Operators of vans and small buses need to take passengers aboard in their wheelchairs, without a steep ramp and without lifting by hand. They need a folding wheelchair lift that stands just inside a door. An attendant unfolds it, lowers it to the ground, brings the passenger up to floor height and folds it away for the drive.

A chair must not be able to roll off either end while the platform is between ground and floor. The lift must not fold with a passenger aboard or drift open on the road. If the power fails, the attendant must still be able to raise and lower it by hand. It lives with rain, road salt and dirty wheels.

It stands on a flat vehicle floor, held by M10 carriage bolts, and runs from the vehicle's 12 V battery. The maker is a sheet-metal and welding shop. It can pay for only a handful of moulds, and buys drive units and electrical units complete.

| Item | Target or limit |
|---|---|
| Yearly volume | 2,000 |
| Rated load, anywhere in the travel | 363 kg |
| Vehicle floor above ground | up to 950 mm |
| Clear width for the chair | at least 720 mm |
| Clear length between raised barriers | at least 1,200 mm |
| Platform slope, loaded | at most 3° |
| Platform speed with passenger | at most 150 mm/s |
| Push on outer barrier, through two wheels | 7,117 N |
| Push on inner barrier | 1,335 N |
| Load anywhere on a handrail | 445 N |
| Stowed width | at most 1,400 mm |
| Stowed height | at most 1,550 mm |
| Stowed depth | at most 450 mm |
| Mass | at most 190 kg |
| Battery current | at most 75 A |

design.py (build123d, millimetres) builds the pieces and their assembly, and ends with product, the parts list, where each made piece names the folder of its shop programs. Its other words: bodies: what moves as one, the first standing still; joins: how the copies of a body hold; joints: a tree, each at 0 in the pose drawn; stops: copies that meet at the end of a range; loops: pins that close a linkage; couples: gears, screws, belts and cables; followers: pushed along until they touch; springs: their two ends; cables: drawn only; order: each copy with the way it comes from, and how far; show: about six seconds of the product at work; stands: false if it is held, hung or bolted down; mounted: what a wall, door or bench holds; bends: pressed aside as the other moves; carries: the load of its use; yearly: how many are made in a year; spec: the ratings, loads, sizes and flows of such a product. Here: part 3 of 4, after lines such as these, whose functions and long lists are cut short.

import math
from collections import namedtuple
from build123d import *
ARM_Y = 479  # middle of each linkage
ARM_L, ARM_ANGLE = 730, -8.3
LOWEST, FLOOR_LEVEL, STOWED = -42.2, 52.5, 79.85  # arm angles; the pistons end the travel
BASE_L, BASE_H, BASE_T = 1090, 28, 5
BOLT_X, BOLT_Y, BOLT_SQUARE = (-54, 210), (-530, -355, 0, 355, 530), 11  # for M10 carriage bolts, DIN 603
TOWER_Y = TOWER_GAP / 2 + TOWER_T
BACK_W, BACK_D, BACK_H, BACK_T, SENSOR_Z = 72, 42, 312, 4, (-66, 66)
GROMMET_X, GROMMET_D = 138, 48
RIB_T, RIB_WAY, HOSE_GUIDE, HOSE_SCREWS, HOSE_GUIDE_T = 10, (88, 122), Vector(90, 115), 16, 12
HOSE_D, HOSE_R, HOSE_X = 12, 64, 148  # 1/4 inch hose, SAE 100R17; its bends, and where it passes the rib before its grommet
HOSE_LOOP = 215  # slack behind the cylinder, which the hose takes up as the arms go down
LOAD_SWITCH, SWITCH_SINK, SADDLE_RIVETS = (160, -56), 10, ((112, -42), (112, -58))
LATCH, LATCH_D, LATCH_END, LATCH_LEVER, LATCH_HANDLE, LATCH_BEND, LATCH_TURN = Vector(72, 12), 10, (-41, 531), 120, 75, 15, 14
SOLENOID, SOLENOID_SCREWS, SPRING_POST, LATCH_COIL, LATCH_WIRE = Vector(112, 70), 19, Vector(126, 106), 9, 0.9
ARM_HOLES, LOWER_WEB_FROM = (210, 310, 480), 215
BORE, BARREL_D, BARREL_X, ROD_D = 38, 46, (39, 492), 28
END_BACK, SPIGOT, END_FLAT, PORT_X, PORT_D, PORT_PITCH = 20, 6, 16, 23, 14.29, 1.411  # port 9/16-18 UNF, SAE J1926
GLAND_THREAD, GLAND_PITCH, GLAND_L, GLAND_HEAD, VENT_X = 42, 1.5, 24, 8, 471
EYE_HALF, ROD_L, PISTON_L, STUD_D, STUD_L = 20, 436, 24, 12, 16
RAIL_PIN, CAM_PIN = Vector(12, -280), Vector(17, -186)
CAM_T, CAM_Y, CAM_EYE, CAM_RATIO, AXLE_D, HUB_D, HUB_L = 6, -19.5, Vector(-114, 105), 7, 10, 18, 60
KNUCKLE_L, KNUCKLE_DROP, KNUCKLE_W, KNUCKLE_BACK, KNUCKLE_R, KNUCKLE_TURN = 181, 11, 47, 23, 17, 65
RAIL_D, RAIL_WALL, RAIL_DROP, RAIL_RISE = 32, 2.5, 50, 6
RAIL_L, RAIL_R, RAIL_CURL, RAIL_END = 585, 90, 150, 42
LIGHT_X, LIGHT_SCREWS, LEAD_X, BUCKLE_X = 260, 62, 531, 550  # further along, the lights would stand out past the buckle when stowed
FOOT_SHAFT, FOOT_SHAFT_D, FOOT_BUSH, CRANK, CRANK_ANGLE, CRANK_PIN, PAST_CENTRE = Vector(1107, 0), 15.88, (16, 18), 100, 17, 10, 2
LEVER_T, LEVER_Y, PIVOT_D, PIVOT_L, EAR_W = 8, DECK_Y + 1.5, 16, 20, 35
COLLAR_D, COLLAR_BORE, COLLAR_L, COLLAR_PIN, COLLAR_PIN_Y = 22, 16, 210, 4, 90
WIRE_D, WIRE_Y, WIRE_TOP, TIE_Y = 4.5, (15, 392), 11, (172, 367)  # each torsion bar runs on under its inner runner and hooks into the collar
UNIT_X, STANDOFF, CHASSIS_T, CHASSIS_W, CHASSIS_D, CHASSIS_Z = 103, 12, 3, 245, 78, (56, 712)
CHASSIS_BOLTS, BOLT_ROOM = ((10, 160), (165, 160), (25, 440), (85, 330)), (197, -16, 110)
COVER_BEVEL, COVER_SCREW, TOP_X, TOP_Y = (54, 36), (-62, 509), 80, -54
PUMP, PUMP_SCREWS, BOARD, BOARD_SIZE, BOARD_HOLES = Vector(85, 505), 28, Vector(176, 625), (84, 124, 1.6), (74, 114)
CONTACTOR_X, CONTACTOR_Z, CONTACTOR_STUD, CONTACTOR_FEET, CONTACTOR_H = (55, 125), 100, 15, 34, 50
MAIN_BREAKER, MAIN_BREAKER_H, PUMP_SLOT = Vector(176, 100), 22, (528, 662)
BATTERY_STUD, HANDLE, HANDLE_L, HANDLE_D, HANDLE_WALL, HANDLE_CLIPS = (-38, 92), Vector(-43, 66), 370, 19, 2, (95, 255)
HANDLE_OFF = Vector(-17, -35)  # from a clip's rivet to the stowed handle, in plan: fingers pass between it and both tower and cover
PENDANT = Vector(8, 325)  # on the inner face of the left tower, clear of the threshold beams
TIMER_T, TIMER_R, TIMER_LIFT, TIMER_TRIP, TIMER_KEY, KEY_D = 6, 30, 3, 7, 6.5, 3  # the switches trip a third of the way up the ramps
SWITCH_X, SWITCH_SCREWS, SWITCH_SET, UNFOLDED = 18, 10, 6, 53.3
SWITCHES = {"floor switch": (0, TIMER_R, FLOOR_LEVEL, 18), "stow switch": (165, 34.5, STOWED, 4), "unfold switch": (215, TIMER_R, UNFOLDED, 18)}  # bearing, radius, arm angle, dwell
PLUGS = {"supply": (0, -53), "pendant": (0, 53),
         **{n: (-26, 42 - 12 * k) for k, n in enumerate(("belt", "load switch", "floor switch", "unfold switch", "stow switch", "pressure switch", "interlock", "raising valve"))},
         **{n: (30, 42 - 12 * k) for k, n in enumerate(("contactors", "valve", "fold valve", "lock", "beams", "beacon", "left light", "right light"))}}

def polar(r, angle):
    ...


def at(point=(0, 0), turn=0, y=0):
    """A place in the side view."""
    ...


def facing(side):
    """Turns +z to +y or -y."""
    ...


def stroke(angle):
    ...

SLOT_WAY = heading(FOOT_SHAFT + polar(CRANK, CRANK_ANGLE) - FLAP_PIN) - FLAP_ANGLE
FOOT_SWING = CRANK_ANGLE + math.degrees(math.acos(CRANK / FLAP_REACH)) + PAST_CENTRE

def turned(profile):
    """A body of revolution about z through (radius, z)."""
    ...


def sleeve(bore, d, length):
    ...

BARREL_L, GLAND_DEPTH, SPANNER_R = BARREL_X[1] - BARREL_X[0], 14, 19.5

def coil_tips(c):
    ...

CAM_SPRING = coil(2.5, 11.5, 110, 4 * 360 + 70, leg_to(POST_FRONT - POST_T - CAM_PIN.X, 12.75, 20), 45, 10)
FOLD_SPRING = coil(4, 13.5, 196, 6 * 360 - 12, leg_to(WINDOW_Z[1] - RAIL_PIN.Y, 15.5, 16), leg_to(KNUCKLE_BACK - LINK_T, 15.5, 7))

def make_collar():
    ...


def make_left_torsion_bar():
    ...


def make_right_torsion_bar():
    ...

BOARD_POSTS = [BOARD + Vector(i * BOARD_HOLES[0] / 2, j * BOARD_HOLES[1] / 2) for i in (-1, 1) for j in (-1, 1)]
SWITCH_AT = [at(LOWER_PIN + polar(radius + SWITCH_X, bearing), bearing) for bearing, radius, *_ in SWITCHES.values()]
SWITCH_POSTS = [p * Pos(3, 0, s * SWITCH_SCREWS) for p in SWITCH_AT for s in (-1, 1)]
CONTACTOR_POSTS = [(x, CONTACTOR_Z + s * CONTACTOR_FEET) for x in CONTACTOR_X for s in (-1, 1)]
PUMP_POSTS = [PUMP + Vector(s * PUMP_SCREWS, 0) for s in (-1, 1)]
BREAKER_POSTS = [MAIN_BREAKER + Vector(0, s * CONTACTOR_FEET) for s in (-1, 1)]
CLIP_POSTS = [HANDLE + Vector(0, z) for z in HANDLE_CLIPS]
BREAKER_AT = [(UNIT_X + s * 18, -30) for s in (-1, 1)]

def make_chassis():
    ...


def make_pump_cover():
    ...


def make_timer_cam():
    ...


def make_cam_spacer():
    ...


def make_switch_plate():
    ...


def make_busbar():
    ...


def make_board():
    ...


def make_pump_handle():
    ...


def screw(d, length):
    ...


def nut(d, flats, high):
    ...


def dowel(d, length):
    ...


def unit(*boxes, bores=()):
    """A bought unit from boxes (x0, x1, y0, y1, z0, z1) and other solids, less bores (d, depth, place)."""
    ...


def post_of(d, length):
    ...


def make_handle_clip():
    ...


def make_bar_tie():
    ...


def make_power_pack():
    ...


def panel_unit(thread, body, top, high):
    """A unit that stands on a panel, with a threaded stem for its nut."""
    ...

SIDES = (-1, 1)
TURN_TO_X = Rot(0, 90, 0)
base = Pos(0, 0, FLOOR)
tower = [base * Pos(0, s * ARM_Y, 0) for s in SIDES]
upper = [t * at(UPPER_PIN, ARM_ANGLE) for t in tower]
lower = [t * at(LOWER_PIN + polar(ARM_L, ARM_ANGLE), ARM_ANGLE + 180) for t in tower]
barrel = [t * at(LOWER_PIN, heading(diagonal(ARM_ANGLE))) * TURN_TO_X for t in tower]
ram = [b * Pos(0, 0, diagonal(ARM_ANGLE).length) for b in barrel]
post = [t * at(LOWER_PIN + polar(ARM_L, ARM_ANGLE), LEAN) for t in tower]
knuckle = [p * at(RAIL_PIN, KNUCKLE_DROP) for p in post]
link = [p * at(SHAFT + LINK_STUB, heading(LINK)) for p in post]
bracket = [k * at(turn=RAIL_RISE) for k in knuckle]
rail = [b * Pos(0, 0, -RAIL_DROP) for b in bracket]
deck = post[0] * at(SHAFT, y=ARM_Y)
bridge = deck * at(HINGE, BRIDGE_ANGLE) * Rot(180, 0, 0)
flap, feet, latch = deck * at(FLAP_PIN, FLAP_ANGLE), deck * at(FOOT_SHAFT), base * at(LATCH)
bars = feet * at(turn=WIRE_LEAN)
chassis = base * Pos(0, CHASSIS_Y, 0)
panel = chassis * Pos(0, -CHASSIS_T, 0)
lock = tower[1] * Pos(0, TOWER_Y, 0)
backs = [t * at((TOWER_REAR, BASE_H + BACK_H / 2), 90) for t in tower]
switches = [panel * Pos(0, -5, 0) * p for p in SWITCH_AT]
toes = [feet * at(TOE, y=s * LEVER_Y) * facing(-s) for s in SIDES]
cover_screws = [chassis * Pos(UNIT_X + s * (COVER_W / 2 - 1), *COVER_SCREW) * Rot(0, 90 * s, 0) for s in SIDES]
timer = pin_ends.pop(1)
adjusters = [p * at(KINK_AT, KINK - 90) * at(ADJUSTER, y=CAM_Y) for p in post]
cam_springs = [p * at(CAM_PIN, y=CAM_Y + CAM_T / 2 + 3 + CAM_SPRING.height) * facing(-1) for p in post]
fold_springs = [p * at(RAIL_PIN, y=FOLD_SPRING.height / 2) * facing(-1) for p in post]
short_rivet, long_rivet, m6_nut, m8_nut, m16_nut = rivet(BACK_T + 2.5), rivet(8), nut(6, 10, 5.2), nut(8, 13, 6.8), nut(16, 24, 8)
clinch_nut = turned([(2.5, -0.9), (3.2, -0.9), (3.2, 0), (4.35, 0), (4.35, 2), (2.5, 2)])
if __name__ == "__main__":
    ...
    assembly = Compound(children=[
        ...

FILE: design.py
        *[feet * at(polar(CRANK, CRANK_ANGLE), y=s * LEVER_Y) * facing(s) * dowel(CRANK_PIN, 18) for s in SIDES],  # Crank pin
        bars * make_collar(),  # Collar-1
        *[bars * Pos(0, s * COLLAR_PIN_Y, -COLLAR_D / 2) * sleeve(2.4, COLLAR_PIN, COLLAR_D) for s in SIDES],  # Collar pin
        *[bars * Pos(0, s * y, 0) * make_bar_tie() for s in SIDES for y in TIE_Y],  # Bar tie
        bars * make_left_torsion_bar(),  # Left torsion bar-1
        bars * make_right_torsion_bar(),  # Right torsion bar-1

        *[chassis * at(p) * facing(1) * sleeve(6.4, 16, STANDOFF) for p in CHASSIS_BOLTS],  # Spacer
        chassis * make_chassis(),  # Chassis-1
        *[panel * at(p) * facing(-1) * screw(6, 20) for p in CHASSIS_BOLTS],  # Chassis screw, thread lock
        timer * make_cam_spacer(),  # Cam spacer-1
        timer * Pos(0, 0, STANDOFF) * facing(1) * make_timer_cam(),  # Position cam-1
        timer * Pos(TIMER_KEY, 0, STANDOFF + TIMER_T - 26) * sleeve(1.8, KEY_D, 26),  # Cam key-1
        timer * Pos(0, 0, STANDOFF + TIMER_T) * screw(6, 30),  # Cam screw, thread lock-1
        *[p * unit((-12, 12, -5, 5, -15, 15), bores=[(5.1, 24, Pos(-12, 0, 0) * TURN_TO_X), (3.2, 12, *[Pos(3, 0, s * SWITCH_SCREWS) * facing(1) for s in SIDES])]) for p in switches],  # Limit switch
        *[p * Pos(-SWITCH_X, 0, 0) * TURN_TO_X * turned([(0, 0), (2.5, 0, 2.4), (2.5, 14), (0, 14)]) for p in switches],  # Switch plunger

        *[panel * p * Pos(0, -10, 0) * facing(-1) * screw(3, 16) for p in SWITCH_POSTS],  # Switch screw, thread lock
        *[chassis * p * Pos(3, 2, 0) * make_switch_plate() for p in SWITCH_AT],  # Switch plate
        panel * at(PUMP) * make_power_pack(),  # Power pack-1
        *[chassis * at(p) * facing(1) * screw(8, 16) for p in PUMP_POSTS],  # Pump screw, thread lock
        *[panel * at((x, CONTACTOR_Z)) * facing(-1) * unit((-28, 28, -25, 25, 0, CONTACTOR_H), (-10, 10, -42, 42, 0, 2), *[Pos(s * CONTACTOR_STUD, 0, CONTACTOR_H) * post_of(8, 14) for s in SIDES], bores=[(5.5, 6, (0, -CONTACTOR_FEET), (0, CONTACTOR_FEET))]) for x in CONTACTOR_X],  # Contactor
        *[panel * at(p, y=-2) * facing(-1) * screw(5, 8) for p in CONTACTOR_POSTS + BREAKER_POSTS],  # Contactor screw, thread lock
        *[chassis * at(p) * facing(1) * clinch_nut for p in CONTACTOR_POSTS + BREAKER_POSTS],  # Clinch nut
        *[chassis * Pos(UNIT_X + s * (CHASSIS_W / 2 - CHASSIS_T), *COVER_SCREW) * Rot(0, -90 * s, 0) * clinch_nut for s in SIDES],  # Clinch nut

        panel * at(MAIN_BREAKER) * facing(-1) * unit((-17, 17, -25, 25, 0, MAIN_BREAKER_H), (-10, 10, -42, 42, 0, 2), *[Pos(0, s * CONTACTOR_STUD, MAIN_BREAKER_H) * post_of(8, 14) for s in SIDES], bores=[(5.5, 6, (0, -CONTACTOR_FEET), (0, CONTACTOR_FEET))]),  # Main breaker-1
        panel * at((sum(CONTACTOR_X) / 2, CONTACTOR_Z), y=-CONTACTOR_H) * make_busbar(),  # Busbar-1
        *[panel * at((x + s * CONTACTOR_STUD, CONTACTOR_Z), y=-CONTACTOR_H - 2 * (s == inner)) * facing(-1) * m8_nut for x, inner in zip(CONTACTOR_X, (1, -1)) for s in SIDES],  # Terminal nut
        *[panel * at(MAIN_BREAKER + Vector(0, s * CONTACTOR_STUD), y=-MAIN_BREAKER_H) * facing(-1) * m8_nut for s in SIDES],  # Terminal nut

        *[chassis * at(p) * facing(-1) * sleeve(3, 4.2, 8) for p in BOARD_POSTS],  # Standoff
        chassis * at(BOARD, y=-8) * facing(-1) * make_board(),  # Control board-1
        *[chassis * at(p, y=-8 - BOARD_SIZE[2]) * facing(-1) * screw(3, 6) for p in BOARD_POSTS],  # Board screw
        chassis * Pos(UNIT_X - TOP_X, TOP_Y, CHASSIS_Z[1]) * panel_unit(16, 66, 62, 54),  # Beacon-1
        chassis * Pos(UNIT_X + TOP_X, TOP_Y, CHASSIS_Z[1]) * panel_unit(16, 30, 16, 40),  # Power switch-1
        *[chassis * Pos(UNIT_X + s * TOP_X, TOP_Y, CHASSIS_Z[1] - CHASSIS_T) * Rot(180, 0, 0) * m16_nut for s in SIDES],  # Panel nut
        chassis * Pos(UNIT_X + CHASSIS_W / 2, *BATTERY_STUD) * TURN_TO_X * panel_unit(16, 28, 8, 26),  # Battery stud-1
        chassis * Pos(UNIT_X + CHASSIS_W / 2, BATTERY_STUD[0], BATTERY_STUD[1] + 36) * TURN_TO_X * panel_unit(16, 24, 20, 22),  # Interlock socket-1
        *[chassis * Pos(UNIT_X + CHASSIS_W / 2 - CHASSIS_T, BATTERY_STUD[0], BATTERY_STUD[1] + z) * Rot(0, -90, 0) * m16_nut for z in (0, 36)],  # Panel nut
        *[chassis * Pos(*p, CHASSIS_Z[1] - CHASSIS_T) * Rot(180, 0, 0) * panel_unit(10, 20, 18, 30) for p in BREAKER_AT],  # Breaker
        *[chassis * Pos(*p, CHASSIS_Z[1]) * nut(10, 16, 5) for p in BREAKER_AT],  # Breaker nut
        *[tower[0] * at(p, y=-BACK_W / 2) * make_handle_clip() for p in CLIP_POSTS],  # Handle clip
        *[tower[0] * at(p, y=BACK_T - BACK_W / 2) * facing(1) * short_rivet for p in CLIP_POSTS],  # Short rivet
        tower[0] * at(HANDLE, y=-BACK_W / 2) * Pos(HANDLE_OFF) * make_pump_handle(),  # Pump handle-1
        tower[0] * at(HANDLE + Vector(0, HANDLE_L), y=-BACK_W / 2) * Pos(HANDLE_OFF) * turned([(0, 0), (9.3, 0), (9.3, -60), (11, -60), (11, 2, 2), (0, 2)]),  # Handle grip-1
        chassis * Pos(UNIT_X, 0, 0) * make_pump_cover(),  # Pump cover-1
        *[p * sleeve(5.3, 10, 0.5) for p in cover_screws],  # Wave washer
        *[p * Pos(0, 0, 0.5) * screw(5, 10) for p in cover_screws],  # Cover screw
        tower[0] * at(PENDANT, y=TOWER_Y) * Rot(0, 0, -90) * unit((-26, 0, -30, 30, -55, 55), *[Pos(-26, y, z) * Rot(0, -90, 0) * post_of(18, 3) for y in (-14, 14) for z in (0, 28)]),  # Pendant-1
    ])


LOCKED = ("Pin screw", "Cam screw", "Dog screw", "Set screw", "Levelling screw", "Link screw", "Flap pivot", "Ear screw", "Chassis screw",
          "Hinge screw", "Clip screw", "Bumper screw", "Rail screw", "Catch screw", "Pump screw", "Spring screw", "Contactor screw", "Switch screw", "Light screw",
          "Guide screw", "Hose screw", "Roller screw")


def in_full(name):
    return name + ", thread lock" * (name in LOCKED)


def copies(name, *numbers):
    return [f"{in_full(name)}-{n}" for n in numbers]


def of_side(k, *names):
    """The copies on the left (k = 1) or the right (k = 2); ("Gusset", 2) where a side has two."""
    return [c for n in names for c in (copies(n[0], *range((k - 1) * n[1] + 1, k * n[1] + 1)) if isinstance(n, tuple) else copies(n, k))]


def both(*names):
    return of_side(1, *names) + of_side(2, *names)


def spot(place, x=0, y=0, z=0):
    return list((place * Pos(x, y, z)).position)


def way(place, x=0, y=0, z=0):
    return list((place * Pos(x, y, z)).position - place.position)


def put(names, direction, travel=60):
    return {"put": [names] if isinstance(names, str) else names, "from": list(direction), "travel": travel}


def hinge(name, on, moves, place, **more):
    return {"name": name, "type": "hinge", "on": on, "moves": moves, "at": spot(place), "axis": ACROSS, **more}


def made(material, finish, *names):
    return {n: {"folder": n.lower().replace(" ", "_"), "material": material, "finish": finish} for n in names}


def bought(name, material, finish, **more):
    return {"bought": name, "material": material, "finish": finish, **more}


def thread(male, d, pitch, start, end):
    return {"male": male, "d": d, "pitch": pitch, "from": list(start), "to": list(end)}


S235, S355, ZINC, GREY, YELLOW, BLACK = "mild steel S235", "structural steel S355", "zinc steel", "grey paint", "yellow paint", "black plastic"
STAINLESS = ("stainless steel 304", "stainless steel")
ACROSS, UP, DOWN, OUT, IN, LEFT, RIGHT = [0, -1, 0], (0, 0, 1), (0, 0, -1), (1, 0, 0), (-1, 0, 0), (0, -1, 0), (0, 1, 0)
PANEL_STEM = [thread(True, 16, 1.5, (0, 0, 0), (0, 0, -14))]
STANDARD = {"ISO7380 M3x6": ["Board screw"], "ISO7380 M3x16": ["Switch screw"], "ISO7380 M4x8": ["Lock screw"], "ISO7380 M4x12": ["Sensor screw"], "ISO7380 M4x16": ["Hose screw"],
            "ISO7380 M4x25": ["Spring screw"], "ISO7380 M4x35": ["Light screw"], "ISO7380 M5x8": ["Contactor screw", "Guide screw"], "ISO7380 M5x10": ["Cover screw"], "ISO7380 M5x20": ["Latch screw"],
            "ISO7380 M6x12": ["Rail screw", "Bumper screw", "Hinge screw"], "ISO7380 M6x16": ["Clip screw", "Catch screw"], "ISO7380 M6x20": ["Chassis screw", "Ear screw"],
            "ISO7380 M8x16": ["Pump screw"], "ISO7380 M8x20": ["Eye screw"], "ISO7380 M8x50": ["Belt screw"], "ISO4026 M8x10": ["Set screw"], "ISO4026 M12x35": ["Levelling screw"],
            "ISO4032 M6": ["Nut"], "ISO4032 M8": ["Terminal nut"], "ISO7040 M8": ["Belt nut", "Eye nut"], "ISO4035 M10x1": ["Breaker nut"], "ISO4035 M16x1.5": ["Panel nut"],
            "CLINCH M5": ["Clinch nut"], "RIVET 5x8": ["Rivet"], "RIVET 5x6.5": ["Short rivet"], "ISO2338 12x60": ["Roller pin"], "ISO2338 10x18": ["Crank pin"],
            "DIN6799 8": ["Axle clip"], "DIN6799 12": ["Knuckle clip"], "DIN137 M5": ["Wave washer"], "STANDOFF M3x8": ["Standoff"]}
pieces = {  # folded S355 is the cold-forming grade S355MC, which bears a bend radius of one thickness
    **made(S355, GREY, "Baseplate", "Inner tower plate", "Outer tower plate", "Upper arm", "Lower arm", "Cylinder end", "Barrel", "Rod eye", "Post", "Post head", "Gusset", "Anvil", "Knuckle",
           "Side plate", "Left guard", "Right guard", "Cross tube", "Runner", "Heel plate", "Link stub", "Cable stop", "Tower back", "Base rib", "Boss", "Nose bar", "Levelling block", "Doubler"),
    **made(S235, GREY, "Adjuster block", "Link", "Sign plate"),
    **made(S355, YELLOW, "Handrail", "Rail cheek", "Bridge plate"),
    **made(S235, YELLOW, "Rail tab", "Rail foot"),
    **made(S355, ZINC, "Latch rod", "Foot lever", "Flap ear", "Half shaft"),
    **made(S235, ZINC, "Latch pawl", "Catch", "Cam hub", "Foot", "Collar", "Chassis", "Position cam", "Cam spacer", "Switch plate", "Pump handle"),
    **made("alloy steel 42CrMo4", "nickel", "Base pin", "Cylinder pin", "Post pin"),
    **made("steel C45", ZINC, "Main shaft", "Knuckle pin", "Cam axle", "Cam roller"),
    **made("wear steel 450 HB", ZINC, "Cam lever"),
    **made(S355, "chrome", "Piston rod"),
    **made("aluminium 6061-T6", "aluminium", "Piston", "Gland"),
    **made("aluminium 6061-T6", YELLOW, "Flap"),
    **made("spring steel", ZINC, "Latch spring", "Cam spring", "Fold spring", "Left torsion bar", "Right torsion bar"),
    **made("acetal (POM)", BLACK, "Latch block", "Knuckle roller", "Foot roller", "Hose guide"),
    **made("PA6", BLACK, "Plate guide", "Arm cap"),
    **made("PA6", "dark grey plastic", "Lock cover"),  # it lies over a locked screw and beside the hoses
    **made("ABS", "dark grey plastic", "Pump cover"),
    **made("PP", "dark grey plastic", "Pinch shield"),
    **made("copper", "copper", "Busbar"),
    **made("FR4", "green plastic", "Control board"),
    **{name: {"bought": size, "finish": "zinc flake"} for size, names in STANDARD.items() for name in names},
    "Side pad": {"bought": "FOOT 19x9"},
    "Arm bush": bought("PTFE-lined flanged bronze bush 20 x 23 x 11.5", "phosphor bronze", "bronze"),
    "Tower bush": bought("PTFE-lined bronze bush 20 x 23 x 10", "phosphor bronze", "bronze"),
    "Eye bush": bought("PTFE-lined bronze bush 20 x 23 x 30", "phosphor bronze", "bronze"),
    "Shaft bush": bought("flanged bronze bush 1 x 1 1/8 x 3/8 inch", "phosphor bronze", "bronze"),
    "Foot bush": bought("flanged nylon bush 16 x 18 x 26", "PA6", BLACK),
    "Shield rivet": bought("countersunk blind rivet ISO 15978 5 x 10", "aluminium 5052-H32", "aluminium", set=True),
    "Switch rivet": bought("countersunk blind rivet ISO 15978 5 x 12", "aluminium 5052-H32", "aluminium", set=True),
    "Pin washer": bought("fender washer 6.4 x 32 x 2", *STAINLESS),  # on the nickel-plated pins zinc would be eaten away
    "Pin screw": bought("ISO7380 M6x12", *STAINLESS),
    "Cam screw": bought("ISO7380 M6x30", *STAINLESS),
    "Spacer": bought("spacer 6.4 x 16 x 12", S235, ZINC),
    "Spring post": bought("spacer 4.3 x 8 x 20", S235, ZINC),
    "Bar tie": bought("stainless steel tie 8 mm", "stainless steel 304", "stainless steel", flexible=True),
    "Rail grommet": bought("rubber grommet for an 8 mm hole", "rubber EPDM", "black rubber"),
    "Latch spacer": bought("nylon spacer 10.5 x 16 x 18", "PA6", BLACK),
    "Knuckle spacer": bought("nylon spacer 20 x 30 x 8", "PA6", BLACK),
    "Pawl pin": bought("spring pin ISO 8752 3 x 20", "spring steel", "blackened steel"),
    "Collar pin": bought("spring pin ISO 8752 4 x 22", "spring steel", "blackened steel"),
    "Cam key": bought("spring pin ISO 8752 3 x 26", "spring steel", "blackened steel"),
    "Link screw": bought("low-head shoulder screw 16 x 40 M12", "alloy steel 42CrMo4", ZINC, threads=[thread(True, 12, 1.75, (0, 0, -40), (0, 0, -58))]),
    "Dog screw": bought("dog point set screw ISO 4028 M8 x 12", "alloy steel 42CrMo4", ZINC, threads=[thread(True, 8, 1.25, (0, 0, 0), (0, 0, -8))]),
    "Cable adjuster": bought("cable adjuster M8 with lock nut", "steel C45", ZINC, threads=[thread(True, 8, 1.25, (0, 0, 5), (0, 0, -8))]),
    "Rivet nut": bought("flush blind rivet nut M4", S235, ZINC, threads=[thread(False, 4, 0.7, (0, 0, 0), (0, 0, 8))]),
    "Rail bush": bought("rubber tube bush for a 27 mm bore", "rubber EPDM", "black rubber"),
    "Flap pivot": bought("low-head shoulder screw 16 x 20 M12", "alloy steel 42CrMo4", ZINC, threads=[thread(True, 12, 1.75, (0, 0, -PIVOT_L), (0, 0, -PIVOT_L - 18))]),
    "Roller screw": bought("shoulder screw ISO 7379 8 x 25 M6", "alloy steel 42CrMo4", ZINC, threads=[thread(True, 6, 1, (0, 0, -25), (0, 0, -36))]),
    "Shaft collar": bought("shaft collar 1 inch", S235, ZINC, threads=[thread(False, 8, 1.25, (-20, 0, 8), (-12.7, 0, 8))]),
    "Rod seal": bought("nitrile O-ring 28 x 2.5", "rubber NBR", "black rubber"),
    "Piston seal": bought("nitrile O-ring 32 x 3", "rubber NBR", "black rubber"),
    "Elbow": bought("elbow 9/16-18 to 1/4 JIC with 1.9 l/min flow control", S235, ZINC, threads=[thread(True, PORT_D, PORT_PITCH, (0, 0, 0), (0, 0, -10))]),
    "Breather": bought("breather M5", "brass C360", "brass", threads=[thread(True, 5, 0.8, (0, 0, 0), (0, 0, -3))]),
    "Grommet": bought("rubber grommet for a 48 mm hole", "rubber EPDM", "black rubber"),
    "Sheath grommet": bought("oval rubber grommet for a 38 x 17 mm slot in 8 mm plate", "rubber EPDM", "black rubber"),
    "Hose clip": bought("hose clip", "PA6", BLACK),
    "Cable clip": bought("cable clip 8 mm", S235, ZINC),
    "Cable eye": bought("swaged cable eye that swivels on an 8 mm bush", "stainless steel 304", "stainless steel"),
    "Handle clip": bought("side-entry stand-off tool clip 19 mm", "PA6", BLACK, flexible=True),
    "Post plug": bought("hole plug 8.5 mm", "TPE", BLACK),
    "Rail cap": bought("vinyl end cap 32 mm", "TPE", BLACK),
    "Handle grip": bought("vinyl grip 19 x 60", "TPE", BLACK),
    "Stow bumper": bought("cellular polyurethane buffer 56 x 28 x 66 with M6 insert, 350 N at 25%", "foam", "black rubber", threads=[thread(False, 6, 1, (0, 0, 0), (0, 0, -12))]),
    "Sheave": bought("bushed cable sheave 40 mm for 4 mm rope, on a sleeve with a 10 mm bore", S235, ZINC),
    "Mesh": bought("expanded steel grating 5 mm, cut to size", S235, GREY),
    "Fixed leaf": bought("spring-opening piano hinge 700 mm", S235, YELLOW),
    "Moving leaf": bought("spring-opening piano hinge 700 mm", S235, YELLOW),
    "Belt": bought("occupant belt with tongue", "fabric", "black fabric"),
    "Buckle": bought("belt buckle with switch 12 V", "PA6", BLACK, grams=150),
    "Platform light": bought("LED light 12 V 3 W", "PC", BLACK, grams=150),
    "Beam sensor": bought("light beam sensor 12 V", "ABS", BLACK, threads=[thread(False, 4, 0.7, (0, 0, 0), (0, 0, -12))]),
    "Load switch": bought("pressure pad switch 12 V", "PA6", BLACK),
    "Solenoid": bought("intermittent push solenoid 12 V 24 W, 15 mm stroke, with end-of-stroke changeover switch", S235, ZINC),
    "Solenoid plunger": bought("intermittent push solenoid 12 V 24 W, 15 mm stroke, with end-of-stroke changeover switch", S235, ZINC),
    "Limit switch": bought("plunger limit switch 12 V 10 A, 1 NO + 2 NC", "PA6-GF30", BLACK),
    "Switch plunger": bought("plunger limit switch 12 V 10 A, 1 NO + 2 NC", "acetal (POM)", "white plastic"),
    "Power pack": bought("hydraulic power pack 12 V 780 W 103 bar with tank, hand pump, lowering valve, unfolding valve throttled to 0.7 l/min, 0.7 l/min throttle after the pump with a raising valve past it, and adjustable pressure switch on the cylinder side",
                         "aluminium 6061-T6", "black paint", grams=9600,  # the switch is set 5 bar over what the empty platform needs to start folding
                         threads=[thread(False, 8, 1.25, (s * PUMP_SCREWS, 0, 0), (s * PUMP_SCREWS, -18, 0)) for s in SIDES]),
    "Contactor": bought("contactor 12 V 150 A", "PA6-GF30", BLACK, grams=350,
                        threads=[thread(True, 8, 1.25, (s * CONTACTOR_STUD, 0, CONTACTOR_H), (s * CONTACTOR_STUD, 0, CONTACTOR_H + 14)) for s in SIDES]),
    "Main breaker": bought("circuit breaker 12 V 90 A", "PA6-GF30", BLACK, grams=120,
                           threads=[thread(True, 8, 1.25, (0, s * CONTACTOR_STUD, MAIN_BREAKER_H), (0, s * CONTACTOR_STUD, MAIN_BREAKER_H + 14)) for s in SIDES]),
    "Beacon": bought("LED beacon 12 V 3 W", "PC", "red plastic", grams=90, threads=PANEL_STEM),
    "Power switch": bought("panel switch 12 V 10 A", "PA6", BLACK, threads=PANEL_STEM),
    "Battery stud": bought("insulated feed-through stud M8 150 A", "PA6-GF30", BLACK, threads=PANEL_STEM),
    "Interlock socket": bought("panel socket 9 pole", "PA6", BLACK, threads=PANEL_STEM),
    "Breaker": bought("circuit breaker 12 V 8 A", "PA6", BLACK, threads=[thread(True, 10, 1, (0, 0, 0), (0, 0, -14))]),
    "Pendant": bought("four-button pendant switch 12 V with 150 N magnet", "ABS", BLACK, grams=200),
}
pieces = {in_full(name): piece for name, piece in pieces.items()}
pieces["Piston"]["threads"] = [thread(True, STUD_D, 1.75, (0, 0, PISTON_L + 3), (0, 0, PISTON_L + STUD_L))]
pieces["Piston rod"]["threads"] = [thread(False, STUD_D, 1.75, (0, 0, 0), (0, 0, STUD_L + 3))]
pieces["Gland"]["threads"] = [thread(True, GLAND_THREAD, GLAND_PITCH, (0, 0, -3), (0, 0, -12))]
pieces["Barrel"]["threads"] = [thread(False, GLAND_THREAD, GLAND_PITCH, (0, 0, BARREL_L), (0, 0, BARREL_L - GLAND_DEPTH + 3))]

bodies, joints, loops, followers, joins, springs = {"base": []}, [], [], [], [], []
welds, presses = [], []
base_steps, arm_steps, post_steps = [], [], []

for k, (side, s) in enumerate(zip(("left", "right"), SIDES), 1):
    def mine(*names):
        return of_side(k, *names)

    def pin_kit(i):
        """Upper base, lower base, upper outer, lower outer or handrail pin, with its washer and screw."""
        n = 2 * k - 1 + i if i < 2 else 3 * k + i
        pin = mine("Base pin", "Cylinder pin")[i] if i < 2 else f"Post pin-{n - 4}"
        return [pin] if n == 2 else [pin, *of_side(n - (n > 2), "Pin washer", "Pin screw")]  # the position cam keeps the left cylinder's pin

    def pin_steps(i):
        pin, *keepers = pin_kit(i)
        head, tail = (LEFT, RIGHT) if (k, i) == (2, 0) else (RIGHT, LEFT)
        return [put(pin, head, 100), *[put(n, tail, 20) for n in keepers]]

    def bush_steps(names, arm):
        return [put(n, way(arm, y=t), 15) for n, t in zip(names, SIDES * 2)]

    i = k - 1
    upper_bushes, lower_bushes, cap_rivets = mine(("Arm bush", 4)), of_side(k + 2, ("Arm bush", 4)), copies("Rivet", 2 * k + 1, 2 * k + 2)
    tower_bosses, upper_bosses, lower_bosses = mine(("Boss", 2)), of_side(k + 1, ("Boss", 4)), of_side(k + 3, ("Boss", 4))
    (cam_axle, sheave_axle), clips, shield_rivets = mine(("Cam axle", 2)), mine(("Axle clip", 4)), mine(("Shield rivet", 6))
    bodies |= {  # rollers, sheaves, spacers and loose pins turn on their own, but are listed with what carries them
        f"{side} upper arm": mine("Upper arm", "Arm cap") + upper_bosses + upper_bushes + cap_rivets,
        f"{side} lower arm": mine("Lower arm", "Cam roller", "Roller pin") + lower_bosses + lower_bushes,
        f"{side} barrel": mine("Cylinder end", "Barrel", "Gland", "Rod seal", "Dog screw", "Elbow", "Breather") + pin_kit(1),
        f"{side} ram": mine("Rod eye", "Eye bush", "Piston rod", "Piston", "Piston seal"),
        f"{side} post": mine("Post", "Post head", ("Gusset", 2), "Anvil", "Doubler", "Adjuster block", "Cable adjuster", ("Pinch shield", 2), ("Shield rivet", 6), "Post plug", "Sheave",
                             "Cable clip", "Clip screw", "Nut", ("Cam axle", 2), ("Axle clip", 4), ("Knuckle spacer", 2)) + pin_kit(2) + pin_kit(3) + pin_kit(4),
        f"{side} cam": mine("Cam lever", "Cam hub", "Cam spring"),
        f"{side} knuckle": mine("Knuckle", "Knuckle roller", "Knuckle pin", "Knuckle clip", "Rail screw", "Handrail", ("Rail cheek", 2), "Rail tab", "Rail foot", "Rail cap", "Rail bush",
                                "Platform light", ("Light screw", 2), ("Rivet nut", 2), "Belt screw", "Belt nut", "Rail grommet", "Fold spring") + [("Buckle-1", "Belt-1")[i]],
        f"{side} link": mine("Link", "Stow bumper", "Bumper screw"),
        f"{side} foot roller": mine("Foot roller"),
    }
    drive = {"name": "lift", "range": [stroke(LOWEST), stroke(STOWED)], "after": {"lock": LATCH_TURN, "feet": -FOOT_SWING}, "holds_by": mine("Piston seal", "Barrel")}
    joints += [
        hinge(f"{side} upper arm", "base", f"{side} upper arm", upper[i]),
        hinge(f"{side} post", f"{side} upper arm", f"{side} post", upper[i] * Pos(ARM_L, 0, 0)),
        hinge(f"{side} lower arm", "base", f"{side} lower arm", barrel[i]),
        hinge(f"{side} barrel", "base", f"{side} barrel", barrel[i]),
        {"name": f"{side} ram", "type": "slide", "on": f"{side} barrel", "moves": f"{side} ram", "at": spot(barrel[i], z=BARREL_X[1]), "axis": way(barrel[i], z=1),
         **(drive if k == 1 else {})},  # the oil that the valves shut in behind the seals holds the pistons, not the seals' friction
        hinge(f"{side} cam", f"{side} post", f"{side} cam", post[i] * at(CAM_PIN), range=[-78 / CAM_RATIO, 15 / CAM_RATIO]),
        hinge(f"{side} knuckle", f"{side} post", f"{side} knuckle", knuckle[i], range=[0, KNUCKLE_TURN]),
        hinge(f"{side} link", f"{side} knuckle", f"{side} link", knuckle[i] * Pos(-KNUCKLE_L, 0, 0)),
    ]
    loops += [{"between": [a, b], "at": spot(place), "axis": ACROSS} for a, b, place in (
        (f"{side} lower arm", f"{side} post", post[i]), (f"{side} ram", f"{side} post", ram[i]), (f"{side} link", "platform", link[i]))]
    followers += [{"joint": f"{side} cam", "between": mine("Cam lever", "Cam roller"), "toward": -1},
                  {"joint": f"{side} knuckle", "between": mine("Knuckle roller", "Lower arm"), "toward": -1}]
    for name, body, place, c in (("Cam spring", "cam", cam_springs[i], CAM_SPRING), ("Fold spring", "knuckle", fold_springs[i], FOLD_SPRING)):
        first, last = coil_tips(c)
        springs += [{"copy": f"{name}-{k}", "from": [f"{side} post", spot(place, *first)], "to": [f"{side} {body}", spot(place, *last)]}]

    tower_plates, cheeks = mine("Inner tower plate", "Outer tower plate"), mine(("Rail cheek", 2))
    welds += [(p, other) for p in tower_plates for other in ("Baseplate-1", f"Tower back-{k}")] + [(n, "Baseplate-1") for n in mine(("Base rib", 2), "Tower back")]
    welds += list(zip(tower_bosses, tower_plates[::s])) + [(b, f"Upper arm-{k}") for b in upper_bosses] + [(b, f"Lower arm-{k}") for b in lower_bosses]
    welds += [mine("Cylinder end", "Barrel"), mine("Rod eye", "Piston rod"), mine("Cam lever", "Cam hub"), mine("Handrail", "Rail foot"), mine("Doubler", "Anvil")]
    welds += [(f"Post-{k}", n) for n in mine("Post head", ("Gusset", 2), "Anvil", "Doubler")] + [(f"Post head-{k}", n) for n in mine(("Gusset", 2), "Adjuster block")]
    welds += [(c, n) for c in cheeks for n in mine("Handrail", "Rail tab")]
    welds += [(f"Side plate-{k}", n) for n in mine("Link stub", "Levelling block", "Cable stop") + ["Cross tube-1", "Heel plate-1", f"{side.title()} guard-1"]]
    welds += [(f"{side.title()} guard-1", f"Runner-{3 * k - 2}"), (f"Runner-{k + 1}", "Sign plate-1"), mine("Foot lever", "Foot"), mine("Foot lever", "Half shaft"), mine("Foot lever", "Crank pin")]
    presses += [(b, f"Upper arm-{k}") for b in upper_bushes] + [(b, f"Lower arm-{k}") for b in lower_bushes] + list(zip(mine(("Tower bush", 2)), tower_plates[::s]))
    presses += [mine("Roller pin", "Lower arm"), mine("Eye bush", "Rod eye"), mine("Shaft bush", "Side plate"), (f"Foot bush-{k}", f"Runner-{3 * k - 2}"), mine("Rail bush", "Handrail"),
                mine("Rail cap", "Handrail"), (f"Collar pin-{k}", "Collar-1"), mine("Collar pin", "Half shaft")]
    joins += [[tie, n, "tie"] for tie in mine(("Bar tie", 2)) for n in (f"Half shaft-{k}", f"{side.title()} torsion bar-1")]
    joins += [[c, axle, "snap"] for c, axle in zip(clips, [cam_axle] * 2 + [sheave_axle] * 2)] + [[*pair, "snap"] for pair in (mine("Knuckle clip", "Knuckle pin"), mine("Post plug", "Post"))]
    joins += [[n, f"Handrail-{k}", "crimp"] for n in mine(("Rivet nut", 2))]
    joins += [[f"Side pad-{k}", f"{side.title()} guard-1", "glue"]] + [[*pair, "glue"] for pair in (mine("Piston", "Piston rod"), mine("Gland", "Barrel"))]  # piston and gland are screwed in with thread lock

    along, rear, front = way(barrel[i], z=1), way(post[i], x=-1), way(post[i], x=1)
    back = [-v for v in along]
    base_steps += [put(mine(("Base rib", 2)), DOWN), put(tower_plates, UP), put(mine("Tower back"), IN), put(tower_bosses[0], LEFT, 10), put(tower_bosses[1], RIGHT, 10)]
    arm_steps += [
        {"group": f"{side} lower arm", "steps": [{"put": mine("Lower arm")}, put(lower_bosses, way(lower[i], z=-1)), *bush_steps(lower_bushes, lower[i]), put(mine("Cam roller"), UP), put(mine("Roller pin"), RIGHT, 70)]},
        put(f"@{side} lower arm", way(lower[i], x=-1), 200),
        {"group": f"{side} ram", "steps": [{"put": mine("Rod eye")}, put(mine("Piston rod"), back), put(mine("Eye bush"), RIGHT),
                                           {"group": f"{side} gland", "steps": [{"put": mine("Gland")}, put(mine("Rod seal"), along, 10)]}, put(f"@{side} gland", back, 400),
                                           put(mine("Piston"), back, 20), put(mine("Piston seal"), back, 15)]},
        {"group": f"{side} cylinder", "steps": [{"put": mine("Cylinder end")}, put(mine("Barrel"), along), put(f"@{side} ram", along, 360), put(mine("Breather"), way(barrel[i], x=-1), 10)]},
        put(f"@{side} cylinder", UP, 350), *pin_steps(1), put(mine("Dog screw"), way(barrel[i], x=-1), 15), put(mine("Elbow"), way(barrel[i], x=-1), 15),
        {"group": f"{side} upper arm", "steps": [{"put": mine("Upper arm")}, put(upper_bosses, way(upper[i], z=-1)), *bush_steps(upper_bushes, upper[i]), put(mine("Arm cap"), way(upper[i], x=1), 70), put(cap_rivets, way(upper[i], z=1), 15)]},
        put(f"@{side} upper arm", way(upper[i], z=1), 120), *pin_steps(0)]
    post_steps += [
        {"group": f"{side} post", "steps": [{"put": mine("Post")}, put(mine("Post head"), UP), put(mine(("Gusset", 2)), rear), put(mine("Doubler"), rear, 80), put(mine("Anvil"), rear), put(mine("Adjuster block"), way(adjusters[i], z=-1), 90),
                                            put(mine("Post plug"), front, 10), {"put": mine("Cable adjuster"), "path": [way(adjusters[i], x=15), way(adjusters[i], z=-90)]},
                                            put(mine("Sheave"), rear, 120), put(sheave_axle, RIGHT, 85), put(clips[2:], rear, 20),
                                            put(mine("Cable clip"), way(post[i], z=-1), 110), put(mine("Clip screw"), front, 20), put(mine("Nut"), rear, 70)]},
        put(f"@{side} post", front, 150), *pin_steps(2), *pin_steps(3),
        {"group": f"{side} cam", "steps": [{"put": mine("Cam hub")}, put(mine("Cam lever"), LEFT), put(mine("Cam spring"), RIGHT)]},
        {"put": [f"@{side} cam"], "path": [way(post[i], x=-55), way(post[i], z=-330), way(post[i], x=-200)]},
        put(cam_axle, RIGHT, 85), put(clips[:2], rear, 20),
        {"group": f"{side} handrail", "steps": [{"put": mine("Handrail")}, put(cheeks[0], LEFT), put(cheeks[1], RIGHT), put(mine("Rail tab"), UP), put(mine("Rail foot"), DOWN),
                                                put(mine("Rail bush"), way(rail[i], x=-1), 15), put(mine("Rail cap"), way(rail[i] * at(turn=RAIL_CURL), x=1), 25), put(mine(("Rivet nut", 2)), way(rail[i], z=-1), 12),
                                                put(mine("Platform light"), way(rail[i], z=-1), 20), put(mine(("Light screw", 2)), way(rail[i], z=-1), 40), put(("Buckle-1", "Belt-1")[i], (0, s, 0), 20), put(mine("Belt screw"), (0, s, 0), 60),
                                                put(mine("Belt nut"), (0, -s, 0), 15), put(mine("Rail grommet"), way(rail[i], z=-1), 8), put(mine("Fold spring"), way(bracket[i], x=0.2, z=1), 50)]},
        put(f"@{side} handrail", front, 130),
        {"group": f"{side} knuckle", "steps": [{"put": mine("Link")}, put(mine("Stow bumper"), way(link[i], z=-1)), put(mine("Bumper screw"), way(link[i], z=1), 15),
                                               put(mine("Knuckle roller"), way(link[i], x=1)), put(mine("Knuckle"), way(knuckle[i], z=1)), put(mine("Knuckle pin"), RIGHT),
                                               put(mine("Knuckle clip"), way(knuckle[i], x=-1), 25)]},
        put(f"@{side} knuckle", way(knuckle[i], x=-1), 150), put(mine(("Knuckle spacer", 2)), rear), *pin_steps(4), put(mine("Rail screw"), way(knuckle[i], z=1), 15),
        put(mine(("Pinch shield", 2)), rear, 220), put(shield_rivets[:3], LEFT, 15), put(shield_rivets[3:], RIGHT, 15)]

hinge_nuts, runners = copies("Nut", *range(3, 10)), both(("Runner", 2))
bodies["left post"] += ["Main shaft-1", *both("Shaft collar", "Set screw")]  # the shaft lies free in both posts, kept by its collars
bodies["left barrel"] += of_side(1, "Cam spacer", "Position cam", "Cam key", "Cam screw")
bodies |= {
    "platform": both("Side plate", "Shaft bush", "Link stub", "Link screw", "Levelling block", "Levelling screw", "Side pad", "Flap pivot", "Foot bush", "Cable stop", "Sheath grommet") + runners + hinge_nuts
    + copies("Hinge screw", *range(1, 8)) + of_side(1, "Left guard", "Right guard", "Cross tube", "Nose bar", "Heel plate", "Sign plate", "Mesh", "Fixed leaf"),
    "bridge": of_side(1, "Bridge plate", "Moving leaf", "Catch") + both("Catch screw", "Cable eye", "Eye screw", "Eye nut"),
    "flap": ["Flap-1", *both("Flap ear", ("Ear screw", 2))],
    "feet": ["Collar-1", "Left torsion bar-1", "Right torsion bar-1", *both("Foot lever", "Foot", "Half shaft", "Crank pin", "Roller screw", "Collar pin", ("Bar tie", 2))],
    "latch": of_side(1, "Latch rod", "Latch pawl", "Pawl pin"),
    "plunger": ["Solenoid plunger-1"], **{n: [f"Switch plunger-{k}"] for k, n in enumerate(SWITCHES, 1)},
}
joints += [
    hinge("fold", "left post", "platform", deck),
    hinge("bridge", "platform", "bridge", bridge),
    hinge("feet", "platform", "feet", feet, range=[-FOOT_SWING, 0], holds_by="load"),  # the ground pushes the feet up against the torsion bars
    *[hinge(f"{side} foot roller", "feet", f"{side} foot roller", p) for side, p in zip(("left", "right"), toes)],
    hinge("flap", "platform", "flap", flap),
    hinge("lock", "base", "latch", latch, range=[0, LATCH_TURN]),
    {"name": "plunger", "type": "slide", "on": "base", "moves": "plunger", "at": spot(lock * at(SOLENOID), y=14), "axis": list(IN), "range": [0, 15]},
    *[{"name": n, "type": "slide", "on": "base", "moves": n, "at": spot(p), "axis": way(p, x=1), "range": [0, 4]} for n, p in zip(SWITCHES, switches)],
]
loops += [{"between": ["right post", "left post"], "at": spot(deck, y=ARM_Y), "axis": ACROSS},
          {"between": ["flap", "feet"], "type": "slot", "at": spot(feet * at(polar(CRANK, CRANK_ANGLE))), "axis": ACROSS, "along": way(flap * at(turn=SLOT_WAY), x=1)}]
followers += [{"joint": "plunger", "between": ["Solenoid plunger-1", "Latch rod-1"], "toward": 1},  # it is the plunger that pushes the rod
              *[{"joint": n, "between": [f"Switch plunger-{k}", "Position cam-1"], "toward": -1} for k, n in enumerate(SWITCHES, 1)]]
welds += [(r, n) for r in runners for n in ("Cross tube-1", "Nose bar-1", "Mesh-1")] + [("Heel plate-1", "Cross tube-1"), ("Moving leaf-1", "Bridge plate-1")]
presses += [("Pawl pin-1", "Latch pawl-1"), ("Pawl pin-1", "Latch rod-1"), ("Cam key-1", "Cylinder pin-1"), ("Cam key-1", "Position cam-1"), ("Cam key-1", "Cam spacer-1"), ("Handle grip-1", "Pump handle-1")] + [(n, "Chassis-1") for n in both(("Standoff", 2), ("Clinch nut", 4))]
joins += [[*pair, "weld"] for pair in welds] + [[*pair, "press"] for pair in presses]  # all welds are MIG
joins += [["Pendant-1", "Inner tower plate-1", "magnet"]] + [[n, "Pump handle-1", "clamp"] for n in both("Handle clip")]


def sideways(*names, travel=30):
    """Steps that put each pair on from its own side."""
    return [put(of_side(k, n), (0, s, 0), travel) for n in names for k, s in enumerate(SIDES, 1)]


DECK_UP, DECK_DOWN, DECK_OUT, DECK_IN = way(deck, z=1), way(deck, z=-1), way(deck, x=1), way(deck, x=-1)
order = [  # each weldment is coated once its last welded piece is on; cables, ropes and hoses are fitted before the covers
    {"put": ["Baseplate-1"]}, *base_steps,
    *[put(n, (0, s, 0), 15) for n, s in zip(both(("Tower bush", 2)), SIDES * 2)],
    put(both("Handle clip"), LEFT), put(both("Short rivet"), RIGHT, 15),
    put(both("Hose guide"), OUT, 140), put(copies("Hose screw", 1, 2), RIGHT, 20), put(copies("Hose screw", 3, 4), LEFT, 20),
    put(both(("Beam sensor", 2)), OUT, 260), put(both(("Sensor screw", 2)), IN, 15), put(both("Grommet"), DOWN, 15),
    put(both("Plate guide") + ["Load switch-1"], UP), put("Hose clip-1", DOWN), put(copies("Rivet", 1, 2) + ["Switch rivet-1"] + both("Guide screw"), UP, 15),
    {"group": "latch", "steps": [{"put": ["Latch rod-1"]}, put("Latch block-3", LEFT, 550), put("Latch block-2", LEFT, 90), put("Latch spacer-2", LEFT, 80), put("Latch pawl-1", LEFT), put("Pawl pin-1", DOWN, 25)]},
    {"put": ["@latch"], "path": [[0, 0, -26], [0, 25, 0], [0, 0, -130]]},  # its lever goes round the end of the baseplate
    put("Latch spacer-1", LEFT, 45), put("Latch block-1", LEFT, 30), put(both(("Latch screw", 3)), UP, 25),
    put(["Solenoid-1", "Solenoid plunger-1"], RIGHT), put(copies("Lock screw", 1, 2), RIGHT, 40), put("Spring post-1", RIGHT, 10), put(copies("Spring screw", 1), RIGHT, 30),
    put("Latch spring-1", RIGHT, 30), *arm_steps, put("Lock cover-1", RIGHT), put(copies("Lock screw", 3, 4), RIGHT, 45), *post_steps,
    {"group": "platform", "steps": [
        {"put": ["Cross tube-1"]}, put(runners, DECK_OUT), put("Nose bar-1", DECK_OUT), put("Sign plate-1", DECK_UP), put("Left guard-1", LEFT), put("Right guard-1", RIGHT),
        *sideways("Side plate", "Link stub", "Levelling block"), put("Heel plate-1", DECK_UP, 130), put("Cable stop-1", RIGHT), put("Cable stop-2", LEFT), put("Mesh-1", DECK_UP, 130),
        *sideways("Shaft bush", "Foot bush", "Side pad", "Sheath grommet"), put(both("Levelling screw"), DECK_IN, 40),
        put("Collar-1", DECK_DOWN),
        *[step for k, s in enumerate(SIDES, 1) for step in (
            {"group": f"foot {k}", "steps": [{"put": [f"Half shaft-{k}"]}, put(f"Foot lever-{k}", (0, s, 0)), put(f"Foot-{k}", DOWN), put(f"Crank pin-{k}", (0, s, 0)),
                                             put(f"Foot roller-{k}", (0, -s, 0)), put(copies("Roller screw", k), (0, -s, 0))]},
            put(f"@foot {k}", (0, s, 0), 450))],
        put(both("Collar pin"), way(bars, z=-1), 30), put(["Left torsion bar-1", "Right torsion bar-1"], way(bars, z=-1), 40), {"put": both(("Bar tie", 2)), "in_place": "tied"},
        put("Flap-1", DECK_OUT), *sideways("Flap ear", ("Ear screw", 2), "Flap pivot", travel=45),
        {"group": "bridge", "steps": [{"put": ["Bridge plate-1"]}, put(["Moving leaf-1", "Fixed leaf-1"], way(bridge, z=1)), put("Catch-1", way(bridge, z=-1)),
                                      put(both("Catch screw"), way(bridge, z=1), 15), *sideways("Cable eye", "Eye screw"), put("Eye nut-1", RIGHT, 15), put("Eye nut-2", LEFT, 15)]},
        put("@bridge", DECK_UP, 130), put(copies("Hinge screw", *range(1, 8)), DECK_UP, 15), put(hinge_nuts, DECK_DOWN, 30)]},
    put("@platform", way(deck, x=-0.02, z=-1), 400), put(both("Shaft collar"), DECK_IN, 50), put("Main shaft-1", RIGHT, 1040), put(both("Set screw"), DECK_IN, 15),
    *sideways("Link screw", travel=70),
    {"group": "chassis", "steps": [
        {"put": ["Chassis-1"]}, put(both(("Standoff", 2)), RIGHT, 12), put(both(("Clinch nut", 3)), RIGHT, 5), put("Clinch nut-7", OUT, 5), put("Clinch nut-8", IN, 5),
        put(copies("Switch plate", 1, 2, 3), RIGHT, 10), *[put(of_side(k, "Limit switch", "Switch plunger"), LEFT, 90) for k in (1, 2, 3)], put(both(("Switch screw", 3)), LEFT, 90),
        put(["Beacon-1", "Power switch-1"], UP, 20), put(copies("Panel nut", 1, 2), DOWN, 15), put(both("Breaker"), DOWN, 20), put(both("Breaker nut"), UP, 15),
        put(["Battery stud-1", "Interlock socket-1"], OUT, 20), put(copies("Panel nut", 3, 4), IN, 15), put("Control board-1", LEFT, 100), put(both(("Board screw", 2)), LEFT, 15),
        put([*both("Contactor"), "Main breaker-1"], LEFT, 90), put(both(("Contactor screw", 3)), LEFT, 60), put("Busbar-1", LEFT, 30), put(both(("Terminal nut", 3)), LEFT, 30)]},
    put(both(("Spacer", 2)), LEFT, 15), put("@chassis", LEFT), put(both(("Chassis screw", 2)), LEFT, 90),
    {"group": "position cam", "steps": [{"put": ["Position cam-1"]}, put("Cam key-1", RIGHT, 30), put("Cam spacer-1", RIGHT, 30)]},
    put("@position cam", LEFT, 90), put(copies("Cam screw", 1), LEFT, 90),
    put("Power pack-1", LEFT, 100), put(both("Pump screw"), RIGHT, 20), put("Pump handle-1", IN, 90), put("Handle grip-1", UP, 70),
    put("Pump cover-1", UP, 730), *[put(f"{n}-{k}", (s, 0, 0), 15) for n in ("Wave washer", "Cover screw") for k, s in enumerate(SIDES, 1)], put("Pendant-1", RIGHT),
]


def on(body, frame, *points):
    return [(body, Vector(spot(frame, *p))) for p in points]


def cable(d, finish, points):
    spots = [p for _, p in points]
    ways = [((b - p).normalized() if b != p else Vector()) + ((p - a).normalized() if a != p else Vector()) for a, p, b in zip(spots[:1] + spots, spots, spots[1:] + spots[-1:])]
    return {"d": d, "finish": finish, "through": [[body, list(p), list(w.normalized())] for (body, p), w in zip(points, ways)]}


def lead(plug, *points):
    """A sheathed cable from a plug of the board; it holds both leads, or all that its unit needs."""
    x, z = BOARD.X + PLUGS[plug][0], BOARD.Y + PLUGS[plug][1]
    return cable(5, "black rubber", on("base", chassis, (x, -18, z), (x, -66, z)) + [p for part in points for p in part])


def in_unit(*points):
    return on("base", chassis, *points)


WAY_X = sum(RIB_WAY) / 2


def up_tower(i):
    """Under the baseplate, through a rib and up through a grommet."""
    return on("base", tower[i], (WAY_X, -60, 8), (WAY_X + 4, -33, 6), (GROMMET_X - 16, -11, 13), (GROMMET_X - 13, -5, 35), (GROMMET_X - 34, -6, 70))


def to_handrail(i, y):
    side = ("left", "right")[i]
    return (up_tower(i) + on(f"{side} lower arm", lower[i], (ARM_L + 30, 13, 32), (ARM_L - 12, 15, 23), (ARM_L - 60, 17, 22), (LOWER_WEB_FROM, 18, 22), (40, 18, 20))
            + on(f"{side} post", post[i], (28, 20, -70), (34, 16, -130), (34, 14, -220), (36, y / 2, -278), (28, y / 2, -293)) + on(f"{side} knuckle", rail[i], (-41, y / 2, 22), (-37, y / 2, -5), (15, y / 2, 0), (60, y / 2, 0), (LIGHT_X - 60, y / 2, 0), (LIGHT_X - 15, y / 2, 2)))


def hose(i):
    """From the pump down to the floor, under the baseplate, up through a grommet and round into the elbow of a cylinder."""
    y, z, low, elbow = (-78, -92)[i], PUMP.Y - 17, HOSE_D / 2 + 0.5, -END_FLAT - 23
    floor = in_unit((HOSE_X, y, low)) if i == 0 else in_unit((WAY_X + 8, y, low), (WAY_X + 8, 120, low)) + on("base", tower[i], (HOSE_X, -100, low))
    corners = in_unit((PUMP.X + 45, y, z), (210, y, z)) + floor + on("base", tower[i], (HOSE_X, 19, low), (88, 12, 90)) + on("base", barrel[i], (elbow, 0, -HOSE_LOOP), (elbow, 0, PORT_X - 25))
    path = Wire(FilletPolyline(*[p for _, p in corners], radius=HOSE_R).edges())
    marks = [(edge, u) for edge in path.order_edges() for u in ((0, 1 / 3, 2 / 3) if edge.geom_type == GeomType.CIRCLE else (0,))] + [(path, 1)]
    held = [("base", m) for m in marks[:-5]] + [(("left barrel", "right barrel")[i], m) for m in marks[-4:]]  # it flexes in the tower
    return {"d": HOSE_D, "finish": "black rubber", "through": [[body, list(edge @ u), list(edge % u)] for body, (edge, u) in held]}


trunk = in_unit((190, -60, 530), (186, -55, 160), (165, -52, 50), (WAY_X + 8, -45, 12))
across = on("base", base, (WAY_X, -ARM_Y - 40, 8), (WAY_X, 50 - ARM_Y, 8))
breaker_in, breaker_out = ((MAIN_BREAKER.X, -MAIN_BREAKER_H - 12, MAIN_BREAKER.Y + s * CONTACTOR_STUD) for s in SIDES)
earth = (PUMP.X - 55, -23, PUMP.Y)

cables = [
    cable(9, "red rubber", in_unit((211.5, *BATTERY_STUD), (198, -40, 88), breaker_in)),
    cable(9, "red rubber", in_unit(breaker_out, (162, -53, 109), (CONTACTOR_X[1] + CONTACTOR_STUD, -62, CONTACTOR_Z))),
    cable(9, "red rubber", in_unit((CONTACTOR_X[0] - CONTACTOR_STUD, -62, CONTACTOR_Z), (2, -60, 170), (0, -45, 300), (0, -40, 580), (20, -70, 659), (PUMP.X, -58, PUMP.Y + 168))),
    cable(9, "black rubber", in_unit(earth, (0, -20, 470), (-4, -16, 280), (-4, -16, 60), (-20, -10, 36)) + on("base", base, (BOLT_X[0], BOLT_Y[0] + BOLT_SQUARE, BASE_T))),  # the motor's return, to a floor bolt
    cable(3, "red rubber", in_unit(breaker_out, (195, -68, 150), (195, -68, 560), (140, -45, 660), (*BREAKER_AT[1], 680))),
    cable(3, "red rubber", in_unit((*BREAKER_AT[1], 680), (150, -45, 675), (UNIT_X + TOP_X, TOP_Y, 698))),
    cable(3, "red rubber", in_unit((UNIT_X + TOP_X, TOP_Y, 698), (180, -60, 620), (BOARD.X - 2, -18, BOARD.Y + PLUGS["supply"][1]))),
    cable(3, "black rubber", in_unit((BOARD.X + 2, -18, BOARD.Y + PLUGS["supply"][1]), (140, -14, 552), (45, -10, 552), earth)),
    cable(3, "red rubber", in_unit((*BREAKER_AT[1], 680), (UNIT_X, -24, 672), (*BREAKER_AT[0], 680))),
    cable(3, "red rubber", in_unit((*BREAKER_AT[0], 680), (140, -20, 676), (186, -62, 560), (186, -62, 160), (211.5, BATTERY_STUD[0], BATTERY_STUD[1] + 36))),
    *[lead(n, in_unit((205, y - 25, 560), (PUMP.X + 90, y, PUMP.Y + 10))) for n, y in (("valve", -27), ("fold valve", -67))],
    lead("raising valve", in_unit((172, -112, 545), (150, -125, 500), (126, -125, PUMP.Y - 18))),
    lead("beacon", in_unit((150, -100, 670), (50, -100, 685), (UNIT_X - TOP_X, TOP_Y, 698))),
    lead("interlock", trunk[:2], in_unit((211.5, BATTERY_STUD[0], BATTERY_STUD[1] + 36))),
    lead("pressure switch", in_unit((158, -110, 580), (120, -140, 525), (PUMP.X + 12, -132, PUMP.Y))),
    *[lead(n, trunk[:1], in_unit((180, -50, 275)), on("base", p, (8, -50, 0), (8, -5, 0))) for n, p in zip(SWITCHES, switches)],
    *[lead("contactors", trunk[:1], in_unit((180, -45, 220), (x, -30, 170), (x, -30, CONTACTOR_Z + 25))) for x in CONTACTOR_X],
    lead("load switch", trunk, across, on("base", base, (150, LOAD_SWITCH[1] - 60, 12), (165, LOAD_SWITCH[1] - 15, BASE_H - BASE_T))),
    lead("lock", trunk, across, on("base", lock, (WAY_X, -90, 8), (WAY_X, 2, 8), (81, 12, 22), (81, 12, 40), (SOLENOID.X - 16, 14, SOLENOID.Y - 13))),
    lead("pendant", trunk[:2], in_unit((165, -45, 40), (-60, -25, 42)), on("base", tower[0], (-72, -35, 55), (-72, 10, 85), (-71, 34, 140), (-50, 44, 178), (-12, 45, 215), (PENDANT.X, TOWER_Y + 13, PENDANT.Y - 55))),  # round the tower's back, between the beams
    *[lead("beams", trunk, across * i, up_tower(i), on("base", backs[i], (x, -6, -15), (x, 0, BACK_D - BACK_T - 30))) for i in (0, 1) for x in SENSOR_Z],
    *[lead(f"{side} light", trunk, across * i, to_handrail(i, 10), on(f"{side} knuckle", rail[i], (LIGHT_X, 0, -RAIL_D / 2))) for i, side in enumerate(("left", "right"))],
    lead("belt", trunk, to_handrail(0, -10), on("left knuckle", rail[0], (LEAD_X - 111, -5, 2), (LEAD_X - 28, 0, 9), (LEAD_X - 5, 0, -1), (LEAD_X, 0, -16), (LEAD_X + 3, -6, -36), (BUCKLE_X - 4, -22, -38), (BUCKLE_X, -28, -21))),
]
SHEATH_BOW = (((23, -19, 44), (14, -25, 28), (-4, -26, 18), (-22, -17, 15), (-32, 0, 18), (-34, 24, 25)),  # slack above the main shaft, which the sheath takes up as the platform folds
              ((24, -12, 44), (21, 0, 28), (9, 10, 20), (-9, 11, 17), (-26, -1, 19), (-34, -24, 25)))
